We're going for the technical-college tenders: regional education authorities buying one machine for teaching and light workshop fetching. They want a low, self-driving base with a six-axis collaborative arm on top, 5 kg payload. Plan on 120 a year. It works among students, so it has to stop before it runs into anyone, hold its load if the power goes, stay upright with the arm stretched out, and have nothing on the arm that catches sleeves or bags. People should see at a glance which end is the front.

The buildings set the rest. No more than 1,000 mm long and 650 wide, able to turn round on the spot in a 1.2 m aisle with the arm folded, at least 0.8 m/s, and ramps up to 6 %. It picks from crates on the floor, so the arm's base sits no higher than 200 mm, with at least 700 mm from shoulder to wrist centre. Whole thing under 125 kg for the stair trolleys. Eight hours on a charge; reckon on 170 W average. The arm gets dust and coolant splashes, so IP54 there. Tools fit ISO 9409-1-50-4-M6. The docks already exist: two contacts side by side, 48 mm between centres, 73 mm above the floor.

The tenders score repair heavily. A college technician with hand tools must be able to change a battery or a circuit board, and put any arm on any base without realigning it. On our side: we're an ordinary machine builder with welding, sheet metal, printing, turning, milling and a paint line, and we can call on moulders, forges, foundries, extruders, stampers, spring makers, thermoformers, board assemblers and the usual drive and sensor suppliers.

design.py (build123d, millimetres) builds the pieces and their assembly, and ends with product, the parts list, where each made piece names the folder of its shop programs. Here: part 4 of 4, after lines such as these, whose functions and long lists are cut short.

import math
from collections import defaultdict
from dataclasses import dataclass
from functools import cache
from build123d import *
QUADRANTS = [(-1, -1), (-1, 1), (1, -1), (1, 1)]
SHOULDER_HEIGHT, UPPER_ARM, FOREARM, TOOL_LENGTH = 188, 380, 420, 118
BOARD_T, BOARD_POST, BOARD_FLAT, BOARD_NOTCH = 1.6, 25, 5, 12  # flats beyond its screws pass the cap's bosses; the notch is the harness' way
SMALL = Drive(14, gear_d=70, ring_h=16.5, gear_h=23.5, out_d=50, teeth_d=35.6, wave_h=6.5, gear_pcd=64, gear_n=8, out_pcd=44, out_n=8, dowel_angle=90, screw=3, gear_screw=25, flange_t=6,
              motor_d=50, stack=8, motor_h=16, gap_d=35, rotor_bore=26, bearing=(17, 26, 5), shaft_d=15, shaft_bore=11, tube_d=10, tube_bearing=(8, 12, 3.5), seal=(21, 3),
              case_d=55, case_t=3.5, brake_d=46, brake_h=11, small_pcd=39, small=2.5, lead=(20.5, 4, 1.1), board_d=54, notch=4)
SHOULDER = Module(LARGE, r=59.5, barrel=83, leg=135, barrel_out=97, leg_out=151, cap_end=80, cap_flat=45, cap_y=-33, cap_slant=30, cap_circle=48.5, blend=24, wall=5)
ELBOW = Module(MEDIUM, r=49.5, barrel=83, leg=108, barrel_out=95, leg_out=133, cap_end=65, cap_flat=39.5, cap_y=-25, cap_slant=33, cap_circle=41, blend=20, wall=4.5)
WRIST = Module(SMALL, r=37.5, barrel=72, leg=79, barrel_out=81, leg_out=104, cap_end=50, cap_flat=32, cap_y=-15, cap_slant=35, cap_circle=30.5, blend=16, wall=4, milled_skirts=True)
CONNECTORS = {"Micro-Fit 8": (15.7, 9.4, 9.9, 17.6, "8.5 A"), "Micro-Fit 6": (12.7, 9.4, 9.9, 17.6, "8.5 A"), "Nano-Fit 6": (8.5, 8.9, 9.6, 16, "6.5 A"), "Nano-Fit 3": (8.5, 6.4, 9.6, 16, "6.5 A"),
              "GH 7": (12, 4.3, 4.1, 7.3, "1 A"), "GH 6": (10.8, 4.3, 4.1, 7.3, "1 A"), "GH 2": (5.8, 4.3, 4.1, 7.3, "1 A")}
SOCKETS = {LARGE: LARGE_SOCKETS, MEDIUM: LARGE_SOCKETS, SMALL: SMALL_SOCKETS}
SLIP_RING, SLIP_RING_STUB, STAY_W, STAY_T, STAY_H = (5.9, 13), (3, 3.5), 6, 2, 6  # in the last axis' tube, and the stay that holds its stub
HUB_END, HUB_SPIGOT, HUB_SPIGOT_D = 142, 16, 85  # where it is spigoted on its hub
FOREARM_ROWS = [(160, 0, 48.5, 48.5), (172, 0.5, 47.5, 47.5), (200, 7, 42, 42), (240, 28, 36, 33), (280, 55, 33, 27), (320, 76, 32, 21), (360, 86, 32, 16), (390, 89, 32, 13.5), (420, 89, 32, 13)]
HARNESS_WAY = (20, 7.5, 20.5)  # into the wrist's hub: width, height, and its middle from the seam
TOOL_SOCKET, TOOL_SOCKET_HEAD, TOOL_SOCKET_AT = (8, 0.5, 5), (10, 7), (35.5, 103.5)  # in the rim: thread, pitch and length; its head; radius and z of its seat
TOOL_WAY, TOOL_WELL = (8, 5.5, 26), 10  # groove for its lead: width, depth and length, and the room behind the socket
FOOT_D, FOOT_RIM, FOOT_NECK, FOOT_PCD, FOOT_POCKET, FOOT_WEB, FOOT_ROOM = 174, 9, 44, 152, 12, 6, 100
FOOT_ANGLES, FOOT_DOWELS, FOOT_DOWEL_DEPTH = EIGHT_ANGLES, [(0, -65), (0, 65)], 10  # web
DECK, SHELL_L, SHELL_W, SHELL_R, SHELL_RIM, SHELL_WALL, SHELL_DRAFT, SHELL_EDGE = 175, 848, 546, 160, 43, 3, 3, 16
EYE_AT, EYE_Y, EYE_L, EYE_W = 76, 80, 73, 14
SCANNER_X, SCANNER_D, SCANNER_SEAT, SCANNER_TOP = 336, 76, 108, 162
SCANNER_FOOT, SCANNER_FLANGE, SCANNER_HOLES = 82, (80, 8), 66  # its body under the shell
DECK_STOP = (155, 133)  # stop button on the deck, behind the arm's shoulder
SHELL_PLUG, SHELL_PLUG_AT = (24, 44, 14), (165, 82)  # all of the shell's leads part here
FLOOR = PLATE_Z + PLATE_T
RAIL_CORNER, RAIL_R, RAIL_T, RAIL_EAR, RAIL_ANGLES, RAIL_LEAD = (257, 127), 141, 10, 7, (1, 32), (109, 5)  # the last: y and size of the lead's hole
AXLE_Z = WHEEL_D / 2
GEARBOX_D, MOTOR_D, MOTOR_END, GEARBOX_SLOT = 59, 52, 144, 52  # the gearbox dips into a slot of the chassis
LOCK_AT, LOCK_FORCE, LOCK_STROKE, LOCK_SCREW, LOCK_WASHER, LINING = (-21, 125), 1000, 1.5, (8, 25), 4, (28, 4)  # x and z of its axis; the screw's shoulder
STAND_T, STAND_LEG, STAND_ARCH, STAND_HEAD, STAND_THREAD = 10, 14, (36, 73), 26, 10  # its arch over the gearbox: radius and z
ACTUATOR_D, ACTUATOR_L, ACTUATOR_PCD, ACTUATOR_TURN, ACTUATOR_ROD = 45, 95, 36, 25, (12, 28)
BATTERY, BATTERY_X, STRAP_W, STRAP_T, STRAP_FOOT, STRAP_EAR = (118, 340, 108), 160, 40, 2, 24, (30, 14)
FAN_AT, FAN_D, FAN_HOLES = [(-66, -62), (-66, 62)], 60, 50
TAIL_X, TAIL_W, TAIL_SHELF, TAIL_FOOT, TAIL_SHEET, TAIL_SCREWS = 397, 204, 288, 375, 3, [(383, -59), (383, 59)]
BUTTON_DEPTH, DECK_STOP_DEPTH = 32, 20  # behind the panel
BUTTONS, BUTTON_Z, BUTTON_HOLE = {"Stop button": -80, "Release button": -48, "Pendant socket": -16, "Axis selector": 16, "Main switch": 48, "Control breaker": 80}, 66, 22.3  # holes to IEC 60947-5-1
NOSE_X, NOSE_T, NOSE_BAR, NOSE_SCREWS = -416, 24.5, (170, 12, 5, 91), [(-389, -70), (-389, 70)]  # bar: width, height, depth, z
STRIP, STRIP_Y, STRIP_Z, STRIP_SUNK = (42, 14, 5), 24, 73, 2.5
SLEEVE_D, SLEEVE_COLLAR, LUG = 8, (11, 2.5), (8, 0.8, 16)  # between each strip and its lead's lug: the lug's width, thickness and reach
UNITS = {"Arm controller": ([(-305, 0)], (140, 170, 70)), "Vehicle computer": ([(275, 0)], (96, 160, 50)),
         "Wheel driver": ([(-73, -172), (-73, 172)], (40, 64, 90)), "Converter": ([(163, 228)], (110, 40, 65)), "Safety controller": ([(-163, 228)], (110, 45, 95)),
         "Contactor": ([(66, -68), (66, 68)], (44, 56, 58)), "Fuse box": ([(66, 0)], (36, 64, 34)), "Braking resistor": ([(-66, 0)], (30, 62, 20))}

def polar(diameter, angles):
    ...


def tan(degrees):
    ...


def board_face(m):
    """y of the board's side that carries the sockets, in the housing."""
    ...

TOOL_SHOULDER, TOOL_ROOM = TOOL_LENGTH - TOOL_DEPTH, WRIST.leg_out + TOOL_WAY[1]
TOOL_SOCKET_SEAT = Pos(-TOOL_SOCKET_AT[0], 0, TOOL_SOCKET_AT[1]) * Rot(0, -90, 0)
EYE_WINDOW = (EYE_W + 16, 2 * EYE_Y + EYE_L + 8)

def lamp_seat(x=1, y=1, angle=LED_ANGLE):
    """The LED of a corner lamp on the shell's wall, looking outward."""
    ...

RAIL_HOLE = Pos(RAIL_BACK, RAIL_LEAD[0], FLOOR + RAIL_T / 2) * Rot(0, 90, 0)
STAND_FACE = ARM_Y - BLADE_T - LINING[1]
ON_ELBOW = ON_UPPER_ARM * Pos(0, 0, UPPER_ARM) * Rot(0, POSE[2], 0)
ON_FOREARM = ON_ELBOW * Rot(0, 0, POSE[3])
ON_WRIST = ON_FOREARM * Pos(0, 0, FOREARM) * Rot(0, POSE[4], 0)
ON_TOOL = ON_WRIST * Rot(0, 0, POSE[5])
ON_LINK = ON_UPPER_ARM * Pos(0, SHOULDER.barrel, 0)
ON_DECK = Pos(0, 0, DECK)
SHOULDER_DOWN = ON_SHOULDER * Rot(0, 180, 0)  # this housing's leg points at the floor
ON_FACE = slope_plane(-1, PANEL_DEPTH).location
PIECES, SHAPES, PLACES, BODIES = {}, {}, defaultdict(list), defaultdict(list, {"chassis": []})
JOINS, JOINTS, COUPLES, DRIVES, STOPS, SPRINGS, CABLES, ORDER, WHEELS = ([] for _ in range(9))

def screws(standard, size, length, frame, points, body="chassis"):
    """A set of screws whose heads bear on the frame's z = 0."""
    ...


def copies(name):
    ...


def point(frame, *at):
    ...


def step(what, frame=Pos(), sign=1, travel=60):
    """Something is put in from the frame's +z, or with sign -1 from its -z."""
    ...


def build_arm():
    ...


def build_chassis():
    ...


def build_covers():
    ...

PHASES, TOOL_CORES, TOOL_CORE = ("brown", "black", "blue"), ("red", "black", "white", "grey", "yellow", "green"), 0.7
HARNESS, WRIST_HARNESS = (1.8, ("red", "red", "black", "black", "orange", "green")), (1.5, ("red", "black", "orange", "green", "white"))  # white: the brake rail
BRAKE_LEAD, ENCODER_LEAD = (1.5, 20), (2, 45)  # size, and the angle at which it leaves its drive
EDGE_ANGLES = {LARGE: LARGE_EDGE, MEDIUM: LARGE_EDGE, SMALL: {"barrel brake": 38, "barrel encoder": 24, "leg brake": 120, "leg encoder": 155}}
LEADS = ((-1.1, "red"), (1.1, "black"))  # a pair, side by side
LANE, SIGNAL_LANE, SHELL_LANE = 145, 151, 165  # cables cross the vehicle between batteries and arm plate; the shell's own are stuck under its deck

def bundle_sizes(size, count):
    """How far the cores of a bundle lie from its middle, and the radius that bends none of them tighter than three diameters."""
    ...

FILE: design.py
def cable(size, cores, *runs, amid=()):
    """cores: the colour of a cable, or those of a bundle's cores; amid: the cores that lie round it. Each run is a body, a frame and corners in it, which the cable rounds."""
    cores = [cores] if isinstance(cores, str) else cores
    spread, bend = bundle_sizes(size, len(cores))[0], bundle_sizes(size, len(amid or cores))[1]
    corners = [(body, Vector(point(frame, *p))) for body, frame, points in runs for p in points]
    first = (corners[1][1] - corners[0][1]).normalized()
    aside = Plane((0, 0, 0), z_dir=first).x_dir
    through = [(*corners[0], first, aside)]
    for (_, a), (body, b), (_, c) in zip(corners, corners[1:], corners[2:]):
        before, after = (b - a).normalized(), (c - b).normalized()
        angle = before.get_angle(after)
        lead, onward = bend * tan(angle / 2), aside.rotate(Axis((0, 0, 0), before.cross(after)), angle) if angle > 0.01 else aside
        for at, *ways in ((b - before * lead, before, aside), (b + after * lead, after, onward)):
            if (at - through[-1][1]).length > 0.25 * size:
                through.append((body, at, *ways))
        aside = onward
    through.append((*corners[-1], (corners[-1][1] - corners[-2][1]).normalized(), aside))
    for colour, (u, v) in zip(cores, polar(2 * spread, range(0, 360, 360 // len(cores)))):
        CABLES.append({"d": size, "finish": f"{colour} rubber",
                       "through": [[body, [round(w, 3) for w in at + out * u + along.cross(out) * v], [round(w, 4) for w in along]] for body, at, along, out in through]})


def from_plug(m, name, bend, x, z):
    """The corners of a lead that leaves its plug toward the cap, and turns back to pass the board's edge at x, z."""
    kind, u, v, _ = SOCKETS[m.drive][name]
    top = board_face(m) - CONNECTORS[kind][3]
    over = min(top - bend - 0.6, board_face(m) - CONNECTORS[SOCKETS[m.drive]["bus in"][0]][3] - 2.5)
    return [(u, top, -v), (u, over, -v), (x, over, z)]


def wire_module(m, frame, body):
    """Motor, brake and encoder of both drives. Their leads pass round the board's edge, so that all plugs lie open under the cap."""
    d, behind = m.drive, board_face(m) + BOARD_T
    barrel, leg, (way_out, _, phase) = m.barrel_out - d.face, m.leg_out - d.face, d.lead
    (rim,), (beyond,), (pad,) = polar(d.brake_d, BRAKE_LEAD[1:]), polar(d.brake_d + 11, BRAKE_LEAD[1:]), polar(d.small_pcd, ENCODER_LEAD[1:])
    coil = d.brake_end + 4
    leads = {"motor": (phase, PHASES, [(way_out, 0, d.rear), (way_out, 0, d.floor + 1)]), "brake": (BRAKE_LEAD[0], ["black"], [(*beyond, d.rear), (*beyond, coil), (*rim, coil)]),
             "encoder": (ENCODER_LEAD[0], ["grey"], [(*pad, d.rear - 1), (*pad, d.reader_end)])}
    for job, (size, cores, ends) in leads.items():
        bend = bundle_sizes(size, len(cores))[1]
        for end in ("barrel", "leg"):
            name = f"{end} {job}"
            _, u, v, _ = SOCKETS[d][name]
            x, y = (u + math.copysign(2 * bend + 0.1, u), v) if job == "motor" else polar(d.board_d + 4, [EDGE_ANGLES[d][name]])[0]
            if end == "barrel":
                rest = [(x, behind + 5, -y), *[(a, barrel + c, -b) for a, b, c in ends]]
            else:
                level = {"motor": 0, "brake": behind + 13, "encoder": behind + 16}[job]
                rest = [(x, level, -y), *[(-d.small_pcd / 2 - 3, level, d.small_pcd / 4)] * (job != "motor"), *[(-a, -b, leg + c) for a, b, c in ends]]
            cable(size, cores, (body, frame, from_plug(m, name, bend, x, -y) + rest))


def to_tube(m, frame, body, name, end, harness=HARNESS):
    """From a plug through the board's notch into the tube of the barrel or of the leg."""
    d, bend = m.drive, bundle_sizes(harness[0], len(harness[1]))[1]
    z, rear = d.board_d / 2 + (d.notch / 2 if end == "leg" else 0.2 - d.notch / 2), (m.leg_out if end == "leg" else m.barrel_out) - d.face + d.rear
    turn = -2 * STAY_W if d is SMALL else rear - bend
    rest = [(0, 0, z), (0, 0, rear + 6)] if end == "leg" else [(0, turn, z), (0, turn, 0), (0, rear + 6, 0)]
    return body, frame, from_plug(m, name, bend, 0, z) + rest


def backward(run):
    return (*run[:2], run[2][::-1])


def on_chassis(*points):
    return "chassis", Pos(), points


def on_top(name, number=0, x=0, y=0):
    places, size = UNITS[name]
    return places[number][0] + x, places[number][1] + y, FLOOR + size[2]


def down_to(end, *via, lane=SIGNAL_LANE):
    """Along a lane, and down to a terminal."""
    return [*[(*p[:2], lane) for p in (*via, end)], end]


def across(size, colour, start, end, *via, lane=SIGNAL_LANE):
    cable(size, colour, on_chassis(start, *down_to(end, start, *via, lane=lane)))


def wire_arm():
    """The cores are threaded through the tubes before their contacts go into the plugs. They hang free from the deck's hole to the controller, and along both links."""
    foot = to_tube(SHOULDER, SHOULDER_DOWN, "shoulder", "bus in", "leg"), on_chassis((0, 0, DECK), (0, 0, 105), (-40, -50, 105), (-80, -50, LANE))
    link = (to_tube(SHOULDER, SHOULDER_DOWN, "shoulder", "bus out", "barrel"),
            ("upper arm", ON_LINK, [(0, 24, 0), (0, 44, 0), (16, 44, 110), (-16, 40, UPPER_ARM - 110), (0, 34, UPPER_ARM), (0, 20, UPPER_ARM)]), backward(to_tube(ELBOW, ON_ELBOW, "elbow", "bus in", "barrel")))
    cable(*HARNESS, *foot, on_chassis(*down_to(on_top("Arm controller", 0, 64, -50), lane=LANE)))
    cable(*HARNESS, *link)
    size, cores = HARNESS  # the brake rail runs in the middle of these six, and comes straight from the safety controller's relays
    cable(size, "white", *foot, on_chassis(*down_to(on_top("Safety controller", 0, -36, -10), (-199, -50), lane=LANE)), amid=cores)
    cable(size, "white", *link, amid=cores)
    middle, way_y = [(0, y, z) for z, y, _, _ in FOREARM_ROWS[1:-2]], WRIST.barrel + HARNESS_WAY[2]
    cable(*WRIST_HARNESS, to_tube(ELBOW, ON_ELBOW, "elbow", "bus out", "leg", WRIST_HARNESS),
          ("forearm", ON_FOREARM, [(0, 0, HUB_END), *middle, (0, way_y, 376), (0, way_y, FOREARM), (0, WRIST.barrel + 13, FOREARM)]), backward(to_tube(WRIST, ON_WRIST, "wrist", "bus in", "barrel", WRIST_HARNESS)))
    rear, notch, groove = WRIST.leg_out - SMALL.face + SMALL.rear, (SMALL.board_d - SMALL.notch) / 2, TOOL_ROOM - 1.2
    stub = rear - SLIP_RING_STUB[1]
    cable(TOOL_CORE, TOOL_CORES, ("wrist", ON_WRIST, [*from_plug(WRIST, "tool", bundle_sizes(TOOL_CORE, len(TOOL_CORES))[1], 4, notch), (4, board_face(WRIST) + 6, notch), (3, -6, stub - 4), (0, 0, stub - 4), (0, 0, stub)]))
    cable(TOOL_CORE, TOOL_CORES, ("tool", ON_TOOL, [(0, 0, rear + SLIP_RING[1]), (0, 0, groove), (2 - TOOL_WAY[2], 0, groove), point(TOOL_SOCKET_SEAT, 2, 0, -TOOL_SOCKET[2])]))


def from_button(name, aside=0):
    """From a button in the tail, past the scanner and over the computer, up to the lane."""
    y = BUTTONS[name] + aside
    past = math.copysign(48, BUTTONS[name]) + BUTTONS[name] * 0.6 + aside
    return [(TAIL_X - BUTTON_DEPTH, y, BUTTON_Z), (352 - aside, y, BUTTON_Z), (334, past, BUTTON_Z), (334, past, 92), (262, past, 92), (230, past, SIGNAL_LANE)]

def wire_vehicle():
    fuse, controller, converter, safety, computer = (lambda x, y, name=name: on_top(name, 0, x, y) for name in ("Fuse box", "Arm controller", "Converter", "Safety controller", "Vehicle computer"))
    driver = lambda side, x, y: on_top("Wheel driver", (side + 1) // 2, x, side * y)
    # 48 V in single cores, red out and black back: 6 mm2 as far as the contactors, 4 mm2 to the drives, 2.5 mm2 for control and charging
    inside = BATTERY_X - BATTERY[0] / 2
    for y, colour in ((-26, "red"), (-19, "black")):
        cable(5.5, colour, on_chassis((inside, y, 120), *down_to(fuse(6, y), lane=120)))
        cable(5.5, colour, on_chassis((-inside, y, 116), *down_to(fuse(-8, y), lane=116)))
    across(5.5, "red", fuse(8, -8), on_top("Contactor", 0, 10, 10), lane=130)
    across(5.5, "red", on_top("Contactor", 0, -14, 10), on_top("Contactor", 1, -14, -10), lane=125)
    across(4.5, "red", on_top("Contactor", 1, -12, 14), controller(64, 60), lane=LANE)
    across(4.5, "black", controller(64, 53), fuse(-8, -8), lane=LANE)
    for side in (-1, 1):
        across(4.5, "red", on_top("Contactor", 1, 10, 12 * side), driver(side, -10, -22), (0, 120 * side), (-50, 150 * side))
        across(4.5, "black", driver(side, 10, -8), fuse(9, 5 + 4 * side), (10, 124 * side))
    cable(3.5, "red", on_chassis(*from_button("Control breaker", -3), *down_to(fuse(8, 22))))
    cable(3.5, "red", on_chassis(*from_button("Control breaker", 3), *down_to(converter(44, -10), (207, 95))))
    across(3.5, "orange", converter(44, 0), controller(64, 66), (120, 84), (-120, 84))  # standby
    across(2.5, "orange", converter(44, 10), safety(-28, 10), (207, 188), (-120, 188))  # to the brake rail's relays
    across(3.5, "black", converter(34, -10), fuse(0, 25), (125, 60), lane=LANE)
    for x, _ in LEADS:
        across(2, "red", on_top("Braking resistor", 0, 6 + 2 * x, 20), driver(1, -12 + 2 * x, 8), (-40 + 2 * x, 120))
    for y, colour in ((-STRIP_Y, "red"), (STRIP_Y, "black")):
        x = NOSE_X + NOSE_T + SLEEVE_COLLAR[1] + LUG[0] / 4
        cable(3.5, colour, on_chassis((x, y, STRIP_Z + LUG[2]), (x, y, 106), (-250, y, 106), *down_to(fuse(-8, 10 + y / 4), (-228, y), (20, y), lane=LANE)))
    for end in (-1, 1):  # the main switch works both batteries' own switches
        back = (end * BATTERY_X + BATTERY[0] / 2, 50, 112)
        cable(3, "grey", on_chassis(*from_button("Main switch", -2 * end)[:5 if end > 0 else 6], *down_to((back[0] + 20, *back[1:]))[end > 0:], back))
    # Wheels: power with brake, and encoder, each in one sheath
    for side, name in ((-1, "left"), (1, "right")):
        for size, socket, y, colour in ((5, -8, 60, "orange"), (3, 0, 30, "grey")):
            start = driver(side, -10, socket)
            cable(size, colour, on_chassis(start, (*start[:2], SIGNAL_LANE), (20 - size, side * 135, SIGNAL_LANE)), (f"{name} swing arm", Pos(), [(0, side * y, LANE - 12), (0, side * y, AXLE_Z + MOTOR_D / 2)]))
    # 24 V and signals; from 2.5 across, and to the lamps, they hold all their leads in one sheath
    across(3, "red", converter(-30, 0), safety(10, 0), (100, 182), (-120, 182))
    across(3, "red", converter(-10, 0), controller(64, 44), (120, 72), (-120, 72))
    across(3, "red", converter(10, 0), computer(-34, 18))
    across(3, "grey", computer(-34, 30), controller(64, 32))
    across(3, "grey", safety(-10, 0), controller(64, 74), lane=LANE)
    across(3, "grey", safety(20, 0), computer(-34, 66), (-120, 80))
    for number, side in ((0, -1), (1, 1)):
        beside = [(-112, 60), (-112, -150)] if side < 0 else [(-104, 190)]
        across(3, "grey", computer(-34, side * 72), driver(side, 10, 14), (120, side * 160))
        across(3, "red", converter(-20, 8 * side), driver(side, 10, 22), (105, 190), *[(105, -190)] * (side < 0))
        across(2.5, "grey", safety(30 + 8 * number, 0), on_top("Contactor", number, 0, side * 20), (-115, 90))
        across(4, "yellow", safety(44, 8 * side), driver(side, -8, 22), *beside)  # STO and brake enable out, wheel speed back
        rear = (LOCK_AT[0], side * (STAND_FACE - STAND_T - ACTUATOR_L), LOCK_AT[1])  # the lock's motor and its two signals
        cable(3, "yellow", on_chassis(rear, (rear[0], side * 82, rear[2]), *down_to(safety(34 + 4 * side, -12), (rear[0], side * 82), (-100, 82))))
        cable(2.5, "blue", on_chassis(*from_button("Release button", 3.5 * side), *down_to(driver(side, 0, -14), (200, side * 4 - 70), (110, side * 150))))
        for x, colour in LEADS:
            across(2, colour, converter(-44 + x, 8 * side), (FAN_AT[number][0] + x, FAN_AT[number][1], FLOOR + 15), (112 + x, 85))
    # To the safety controller: the scanner's field outputs, stop and release buttons, the selector, the pendant's stop and enabling switch, and both bumpers
    front, level = SCANNER_X - SCANNER_D / 2, (SCANNER_FOOT + SCANNER_SEAT) / 2
    cable(4, "yellow", on_chassis((front, 0, level + 3), (258, 0, level + 3), *down_to(safety(-20, 0), (232, 0), (-140, 60))))
    cable(3, "grey", on_chassis((front, 0, level - 4), *down_to(computer(-9, 0), lane=level - 4)))
    for name, y in (("Stop button", 0), ("Release button", -10)):
        cable(3, "yellow", on_chassis(*from_button(name), *down_to(safety(0, y), (200, -55 - y), (110, 40 - y), (-130, 70 - y))))
    cable(3, "yellow", on_chassis(*from_button("Axis selector", 2), *down_to(safety(-10, -10), (-140, 56))))
    cable(3, "grey", on_chassis(*from_button("Axis selector", -2), *down_to(controller(64, 23), (190, 46))))
    for aside, colour, end in ((2, "grey", [controller(64, 14)]), (-2, "yellow", [safety(0, 10), (200, -65), (110, 30), (-130, 60)])):
        cable(3, colour, on_chassis(*from_button("Pendant socket", aside), *down_to(*end)))
    for end in (-1, 1):
        x, y, z = point(RAIL_HOLE, 0, 0, RAIL_T)
        run = [(end * u, end * v, w) for u, v, w in ((x, y, z), (x - 32, y, z), (x - 32, y, 113), (250, y, 122), (228, 92, SIGNAL_LANE))]
        cable(2.5, "yellow", on_chassis(*run, *down_to(safety(-36 - 8 * end, 0), (-190, end * 92))))
    # The shell's leads. Two loops let it rise until a hand reaches the plug
    (x, y), (wide, long, _) = SHELL_PLUG_AT, SHELL_PLUG
    for aside, colour, end, *via in ((4, "grey", computer(-34, 45)), (-4, "yellow", safety(20, -10), (-100, 165))):
        cable(4, colour, on_chassis((x + aside, y - long / 2, SHELL_LANE), (x + aside, -y, SHELL_LANE), *down_to(end, (x + 8 * aside, -y), (x + 8 * aside, min(end[1], 165)), *via)))
    along = lambda pin, side: [(x + wide / 2, y + pin, SHELL_LANE), (x + wide, y + pin, SHELL_LANE), (x + wide, side * 160, SHELL_LANE)]
    base = (*DECK_STOP, DECK - DECK_STOP_DEPTH + 3)
    cable(2.5, "yellow", on_chassis(*along(15, 1)[:2], (x + wide, *base[1:]), (base[0] + 10, *base[1:])))
    for pin, colour in ((7, "grey"), (11, "red")):  # the display's data and its supply
        end = point(ON_FACE, EYE_AT - EYE_WINDOW[0] / 2 - 9, -100 - pin, -SHELL_WALL - 3.5)
        cable(3, colour, on_chassis(*along(pin, 1), (-170, 145 + pin, SHELL_LANE), (-200, end[1], end[2] + 4), end))
    for u, v in QUADRANTS:
        seat = lamp_seat(u, v).location
        cable(2, "grey", on_chassis(*along(6 * v + 3 * u - 6, v), *[(-x - wide, v * 160, SHELL_LANE)] * (u < 0), (u * 262, v * 185, 146), (u * 338, v * 195, 126), point(seat, 0, 0, -18), point(seat, 0, 0, -6)))


if __name__ == "__main__":
    arm = build_arm()
    vehicle = build_chassis() + build_covers()
    bolts = polar(FOOT_PCD, FOOT_ANGLES)
    ORDER.extend([*vehicle, step(arm, travel=60),
                  *[{"put": [bolt], "path": [[0, 0, 45], [2 * x, 2 * y, 0]]} for bolt, (x, y) in zip(screws("ISO4762", 6, 25, ON_DECK * Pos(0, 0, FOOT_RIM), bolts), bolts)]])
    wire_arm()
    wire_vehicle()
    assembly = Compound(children=[
        *copies("Shoulder housing"),  # Shoulder housing
        *copies("Shoulder cap"),  # Shoulder cap
        *copies("Shoulder gasket"),  # Shoulder gasket
        *copies("Shoulder lid seal"),  # Shoulder lid seal
        *copies("Shoulder lid"),  # Shoulder lid
        *copies("Shoulder motor case"),  # Shoulder motor case
        *copies("Shoulder adapter plate"),  # Shoulder adapter plate
        *copies("Shoulder motor shaft"),  # Shoulder motor shaft
        *copies("Shoulder output flange"),  # Shoulder output flange
        *copies("Shoulder cable tube"),  # Shoulder cable tube
        *copies("Shoulder flexspline"),  # Shoulder flexspline
        *copies("Shoulder circular spline"),  # Shoulder circular spline
        *copies("Shoulder wave generator"),  # Shoulder wave generator
        *copies("Shoulder stator"),  # Shoulder stator
        *copies("Shoulder rotor"),  # Shoulder rotor
        *copies("Shoulder bearing inner ring"),  # Shoulder bearing inner ring
        *copies("Shoulder bearing outer ring"),  # Shoulder bearing outer ring
        *copies("Shoulder tube bearing inner ring"),  # Shoulder tube bearing inner ring
        *copies("Shoulder tube bearing outer ring"),  # Shoulder tube bearing outer ring
        *copies("Shoulder wave washer"),  # Shoulder wave washer
        *copies("Shoulder lip seal"),  # Shoulder lip seal
        *copies("Shoulder adapter O-ring"),  # Shoulder adapter O-ring
        *copies("Shoulder flange O-ring"),  # Shoulder flange O-ring
        *copies("Shoulder lead sleeve"),  # Shoulder lead sleeve
        *copies("Shoulder brake magnet"),  # Shoulder brake magnet
        *copies("Shoulder brake disc"),  # Shoulder brake disc
        *copies("Shoulder slipping brake magnet"),  # Shoulder slipping brake magnet
        *copies("Shoulder slipping brake disc"),  # Shoulder slipping brake disc
        *copies("Shoulder encoder reader"),  # Shoulder encoder reader
        *copies("Shoulder motor ring"),  # Shoulder motor ring
        *copies("Shoulder output ring"),  # Shoulder output ring
        *copies("Elbow housing"),  # Elbow housing
        *copies("Elbow cap"),  # Elbow cap
        *copies("Elbow gasket"),  # Elbow gasket
        *copies("Elbow lid seal"),  # Elbow lid seal
        *copies("Elbow lid"),  # Elbow lid
        *copies("Elbow motor case"),  # Elbow motor case
        *copies("Elbow adapter plate"),  # Elbow adapter plate
        *copies("Elbow motor shaft"),  # Elbow motor shaft
        *copies("Elbow output flange"),  # Elbow output flange
        *copies("Elbow cable tube"),  # Elbow cable tube
        *copies("Elbow flexspline"),  # Elbow flexspline
        *copies("Elbow circular spline"),  # Elbow circular spline
        *copies("Elbow wave generator"),  # Elbow wave generator
        *copies("Elbow stator"),  # Elbow stator
        *copies("Elbow rotor"),  # Elbow rotor
        *copies("Elbow bearing inner ring"),  # Elbow bearing inner ring
        *copies("Elbow bearing outer ring"),  # Elbow bearing outer ring
        *copies("Elbow tube bearing inner ring"),  # Elbow tube bearing inner ring
        *copies("Elbow tube bearing outer ring"),  # Elbow tube bearing outer ring
        *copies("Elbow wave washer"),  # Elbow wave washer
        *copies("Elbow lip seal"),  # Elbow lip seal
        *copies("Elbow adapter O-ring"),  # Elbow adapter O-ring
        *copies("Elbow flange O-ring"),  # Elbow flange O-ring
        *copies("Elbow lead sleeve"),  # Elbow lead sleeve
        *copies("Elbow brake magnet"),  # Elbow brake magnet
        *copies("Elbow brake disc"),  # Elbow brake disc
        *copies("Elbow encoder reader"),  # Elbow encoder reader
        *copies("Elbow motor ring"),  # Elbow motor ring
        *copies("Elbow output ring"),  # Elbow output ring
        *copies("Wrist housing"),  # Wrist housing
        *copies("Wrist cap"),  # Wrist cap
        *copies("Wrist gasket"),  # Wrist gasket
        *copies("Wrist lid seal"),  # Wrist lid seal
        *copies("Wrist lid"),  # Wrist lid
        *copies("Wrist motor case"),  # Wrist motor case
        *copies("Wrist adapter plate"),  # Wrist adapter plate
        *copies("Wrist motor shaft"),  # Wrist motor shaft
        *copies("Wrist output flange"),  # Wrist output flange
        *copies("Wrist cable tube"),  # Wrist cable tube
        *copies("Wrist flexspline"),  # Wrist flexspline
        *copies("Wrist circular spline"),  # Wrist circular spline
        *copies("Wrist wave generator"),  # Wrist wave generator
        *copies("Wrist stator"),  # Wrist stator
        *copies("Wrist rotor"),  # Wrist rotor
        *copies("Wrist bearing inner ring"),  # Wrist bearing inner ring
        *copies("Wrist bearing outer ring"),  # Wrist bearing outer ring
        *copies("Wrist tube bearing inner ring"),  # Wrist tube bearing inner ring
        *copies("Wrist tube bearing outer ring"),  # Wrist tube bearing outer ring
        *copies("Wrist wave washer"),  # Wrist wave washer
        *copies("Wrist lip seal"),  # Wrist lip seal
        *copies("Wrist adapter O-ring"),  # Wrist adapter O-ring
        *copies("Wrist flange O-ring"),  # Wrist flange O-ring
        *copies("Wrist lead sleeve"),  # Wrist lead sleeve
        *copies("Wrist brake magnet"),  # Wrist brake magnet
        *copies("Wrist brake disc"),  # Wrist brake disc
        *copies("Wrist encoder reader"),  # Wrist encoder reader
        *copies("Wrist motor ring"),  # Wrist motor ring
        *copies("Wrist output ring"),  # Wrist output ring
        *copies("Drive board"),  # Drive board
        *copies("Wrist drive board"),  # Wrist drive board
        *copies("Heat plate"),  # Heat plate
        *copies("Thin heat pad"),  # Thin heat pad
        *copies("Thick heat pad"),  # Thick heat pad
        *copies("Micro-Fit 8 socket"),  # Micro-Fit 8 socket
        *copies("Micro-Fit 8 plug"),  # Micro-Fit 8 plug
        *copies("Micro-Fit 6 socket"),  # Micro-Fit 6 socket
        *copies("Micro-Fit 6 plug"),  # Micro-Fit 6 plug
        *copies("Nano-Fit 6 socket"),  # Nano-Fit 6 socket
        *copies("Nano-Fit 6 plug"),  # Nano-Fit 6 plug
        *copies("Nano-Fit 3 socket"),  # Nano-Fit 3 socket
        *copies("Nano-Fit 3 plug"),  # Nano-Fit 3 plug
        *copies("GH 7 socket"),  # GH 7 socket
        *copies("GH 7 plug"),  # GH 7 plug
        *copies("GH 6 socket"),  # GH 6 socket
        *copies("GH 6 plug"),  # GH 6 plug
        *copies("GH 2 socket"),  # GH 2 socket
        *copies("GH 2 plug"),  # GH 2 plug
        *copies("Foot"),  # Foot
        *copies("Upper link"),  # Upper link
        *copies("Forearm hub"),  # Forearm hub
        *copies("Forearm"),  # Forearm
        *copies("Tool end"),  # Tool end
        *copies("Dowel 3x8"),  # Dowel 3x8
        *copies("Tool socket"),  # Tool socket
        *copies("Cap screw M3x20"),  # Cap screw M3x20
        *copies("Cap screw M4x10"),  # Cap screw M4x10
        *copies("Cap screw M3x10"),  # Cap screw M3x10
        *copies("Cap screw M4x35"),  # Cap screw M4x35
        *copies("Standoff M3x25"),  # Standoff M3x25
        *copies("Cap screw M3x6"),  # Cap screw M3x6
        *copies("Cap screw M3x16"),  # Cap screw M3x16
        *copies("Cap screw M3x18"),  # Cap screw M3x18
        *copies("Cap screw M3x30"),  # Cap screw M3x30
        *copies("Cap screw M2.5x16"),  # Cap screw M2.5x16
        *copies("Cap screw M3x8"),  # Cap screw M3x8
        *copies("Slip ring"),  # Slip ring
        *copies("Slip ring stub"),  # Slip ring stub
        *copies("Slip ring stay"),  # Slip ring stay
        *copies("Cap screw M2.5x10"),  # Cap screw M2.5x10
        *copies("Cap screw M3x25"),  # Cap screw M3x25
        *copies("Standoff M2.5x25"),  # Standoff M2.5x25
        *copies("Cap screw M2.5x6"),  # Cap screw M2.5x6
        *copies("Cap screw M4x20"),  # Cap screw M4x20
        *copies("Cap screw M2.5x8"),  # Cap screw M2.5x8
        *copies("Harness grommet"),  # Harness grommet
        *copies("Countersunk screw M4x12"),  # Countersunk screw M4x12
        *copies("Chassis"),  # Chassis
        *copies("Castor bridge"),  # Castor bridge
        *copies("Swing arm"),  # Swing arm
        *copies("Pivot block"),  # Pivot block
        *copies("Spring rod"),  # Spring rod
        *copies("Wheel spring"),  # Wheel spring
        *copies("Wheel hub"),  # Wheel hub
        *copies("Wheel"),  # Wheel
        *copies("Tyre"),  # Tyre
        *copies("Battery strap"),  # Battery strap
        *copies("Tail bracket"),  # Tail bracket
        *copies("Post"),  # Post
        *copies("Arm plate"),  # Arm plate
        *copies("Charging block"),  # Charging block
        *copies("Charging strip"),  # Charging strip
        *copies("Charging sleeve"),  # Charging sleeve
        *copies("Dowel 6x20"),  # Dowel 6x20
        *copies("Charging lug"),  # Charging lug
        *copies("Gear motor"),  # Gear motor
        *copies("Gear motor shaft"),  # Gear motor shaft
        *copies("Pivot screw"),  # Pivot screw
        *copies("Pivot bush"),  # Pivot bush
        *copies("Bump stop"),  # Bump stop
        *copies("Lock blade"),  # Lock blade
        *copies("Lock stand"),  # Lock stand
        *copies("Lock washer"),  # Lock washer
        *copies("Lock lining"),  # Lock lining
        *copies("Lock screw"),  # Lock screw
        *copies("Lock actuator"),  # Lock actuator
        *copies("Lock actuator rod"),  # Lock actuator rod
        *copies("Button screw M5x20"),  # Button screw M5x20
        *copies("Castor plate"),  # Castor plate
        *copies("Castor fork"),  # Castor fork
        *copies("Castor wheel"),  # Castor wheel
        *copies("Battery"),  # Battery
        *copies("Fan"),  # Fan
        *copies("Fan filter"),  # Fan filter
        *copies("Scanner"),  # Scanner
        *copies("Button nut"),  # Button nut
        *copies("Button screw M8x20"),  # Button screw M8x20
        *copies("Lock nut M8"),  # Lock nut M8
        *copies("Cap screw M5x30"),  # Cap screw M5x30
        *copies("Cap screw M6x35"),  # Cap screw M6x35
        *copies("Cap screw M4x16"),  # Cap screw M4x16
        *copies("Cap screw M5x35"),  # Cap screw M5x35
        *copies("Arm controller"),  # Arm controller
        *copies("Button screw M4x16"),  # Button screw M4x16
        *copies("Vehicle computer"),  # Vehicle computer
        *copies("Wheel driver"),  # Wheel driver
        *copies("Converter"),  # Converter
        *copies("Safety controller"),  # Safety controller
        *copies("Contactor"),  # Contactor
        *copies("Fuse box"),  # Fuse box
        *copies("Braking resistor"),  # Braking resistor
        *copies("Cap screw M5x10"),  # Cap screw M5x10
        *copies("Button screw M4x10"),  # Button screw M4x10
        *copies("Stop button"),  # Stop button
        *copies("Release button"),  # Release button
        *copies("Pendant socket"),  # Pendant socket
        *copies("Axis selector"),  # Axis selector
        *copies("Main switch"),  # Main switch
        *copies("Control breaker"),  # Control breaker
        *copies("Button screw M4x20"),  # Button screw M4x20
        *copies("Lock nut M4"),  # Lock nut M4
        *copies("Cap screw M4x30"),  # Cap screw M4x30
        *copies("Tapping screw 4.2x25"),  # Tapping screw 4.2x25
        *copies("Button screw M8x25"),  # Button screw M8x25
        *copies("Countersunk screw M8x30"),  # Countersunk screw M8x30
        *copies("Shell"),  # Shell
        *copies("Deck disc"),  # Deck disc
        *copies("Deck washer"),  # Deck washer
        *copies("Face window"),  # Face window
        *copies("Light guide"),  # Light guide
        *copies("Eye"),  # Eye
        *copies("Right lamp"),  # Right lamp
        *copies("Left lamp"),  # Left lamp
        *copies("Bumper"),  # Bumper
        *copies("Bumper rail"),  # Bumper rail
        *copies("Bumper foam"),  # Bumper foam
        *copies("Right skirt"),  # Right skirt
        *copies("Left skirt"),  # Left skirt
        *copies("Wheel arch"),  # Wheel arch
        *copies("Display"),  # Display
        *copies("Lamp LED"),  # Lamp LED
        *copies("Switch strip"),  # Switch strip
        *copies("Rail grommet"),  # Rail grommet
        *copies("Shell plug"),  # Shell plug
        *copies("Cap screw M4x12"),  # Cap screw M4x12
        *copies("Button screw M5x10"),  # Button screw M5x10
        *copies("Cap screw M5x20"),  # Cap screw M5x20
        *copies("Deck stop button"),  # Deck stop button
        *copies("Cap screw M6x25"),  # Cap screw M6x25
    ])

    product = {
        "name": "Mobile manipulator with a six-axis collaborative arm",
        "yearly": 120,
        "pieces": PIECES,
        "bodies": dict(BODIES),
        "joins": JOINS,
        "joints": JOINTS,
        "stops": STOPS,
        "couples": COUPLES,
        "springs": SPRINGS,
        "drives": DRIVES,
        "tools": [{"on": "Tool end-1", "at": point(ON_TOOL, 0, 0, TOOL_LENGTH), "payload_kg": 5}],
        # The swing arms' range downward is for dips in the floor; on a level floor they stay at 0.
        "rolls": {"along": [1, 0, 0], "wheels": WHEELS},
        # 48 V, 40 A: two batteries in parallel on the fuse box. The main switch opens each battery's own switch, so that all behind them is dead.
        #   The charging strips feed the box through a fuse and a diode, so they are dead off the dock.
        # 48 V control, 7.5 A: through the breaker on the tail to the converter and the arm controller's standby input. It stays on in a stop.
        # 48 V drives: through both contactors in series to the arm controller (15 A peak) and the wheel drivers (20 A peak each at the motor). The right one's chopper feeds the braking resistor.
        # 24 V, 8 A: from the converter to safety controller, computer, arm controller, wheel drivers and both fans. The safety controller feeds the scanner and both locks (0.5 A each); the computer, display and lamps.
        # 48 V brake rail, 0.45 A: from the control breaker, through the safety controller's two monitored relays in series, by a core of its own to the arm's six coils, which have no other supply.
        # Arm: one harness with drive supply, standby, brake rail and CAN runs through five cable tubes to the three boards. Each feeds two motors (7, 4 or 2 A rated; 16, 9 or 4 A peak;
        # two contacts a phase in shoulder and elbow), switches their brakes and reads their encoders (5 V, 0.2 A)
        # Tool: 24 V, fused at 0.5 A, two outputs and two inputs, from the wrist's board through the slip ring to the socket. The tail's socket takes the teach pendant.
        # Wheels: each driver feeds its motor and brake by one cable, reads its encoder by another, and passes the encoder on to the safety controller.
        # Stop: the scanner's field outputs, both bumper strips and the stop buttons on deck, tail and pendant go to the safety controller. It has the drives ramp down (category 1),
        #   then cuts the brake rail and the wheels' brake enable, and 50 ms later works the wheel drivers' STO inputs.
        #   The arm's motors hold it for 300 ms, until its slowest brake has closed; then its controller's STO inputs are worked and both contactors drop.
        #   So every brake closes whatever a board does. Each brake's switch is read back, and a shorted one has the rail cut before its brake can lift.
        # Release of the wheels: the guarded button on the tail works the two wheel drivers' brakes and nothing else. While it is in, the drives and the arm's brake rail stay off.
        # Release of the arm: the key selector picks one axis, and the brake rail is on only while the pendant's enabling switch is held, clear of the arm.
        #   The board first shorts that motor's windings, so that a loaded axis sinks slowly; the other five stay braked.
        # Locks: the arm leaves its folded pose only when both report shut, and the wheels drive only when both report open. They stay as they are without power.
        # Tail first the vehicle runs at 1 m/s. At a friction of 0.4 it stops in 0.39 m (0.1 s, then 1.7 m/s2), in 0.52 down a 6 % ramp and in 0.73 at its foot; the protective field reaches 1 m past the bumper.
        # Nose first it only docks, at a monitored 0.15 m/s, and braking presses the wheels down. The strip trips after 3 mm, and the vehicle stops in 9 more (30 ms, then 2.5 m/s2): the foam gives 13.5 to 16.
        # Plugs and terminals on the bought units are not drawn, and each cable ends on its unit's case
        "cables": CABLES,
        # The joints' screws are of class 12.9, and the links' faces are degreased: bedded in, they hold 280 N m in J1 and J2, and 145 in J3 and J4. Each axis' zero is stored at calibration.
        # All screws in metal but those of caps, lids and covers go in with thread locker or a lock nut.
        # The boards are changed under the caps. The shell is unplugged and lifts off over the upright arm; with strap and the -y skirt off, a battery slides out sideways.
        "order": ORDER,
        "show": [{"move": {"J1": -26.5, "J2": -60, "J3": 58, "J4": 7, "J5": -8}, "seconds": 1},
                 {"move": {"left lock": LOCK_STROKE, "right lock": LOCK_STROKE}, "seconds": 0.6, "steady": True},
                 {"move": {"roll": 300}, "seconds": 1.2},
                 {"move": {"left lock": 0, "right lock": 0}, "seconds": 0.6, "steady": True},
                 {"move": {"J1": -115, "J2": -8, "J3": 2, "J4": 7, "J5": 4, "J6": 90}, "seconds": 1.4},
                 {"move": {"J2": 14, "J3": 0, "J5": -16}, "seconds": 0.8},
                 {"move": {"J2": -20, "J3": 0, "J4": 60, "J6": -90}, "seconds": 1.4},
                 {"move": {"J1": 0, "J2": 0, "J3": 0, "J4": 0, "J5": 0, "J6": 0}, "seconds": 1.4}],
        "spec": {"grams": 113000, "volts": 48, "watts": 170, "run_hours": 8, "mates": [["Tool end-1", "PCD 50"]]},
    }
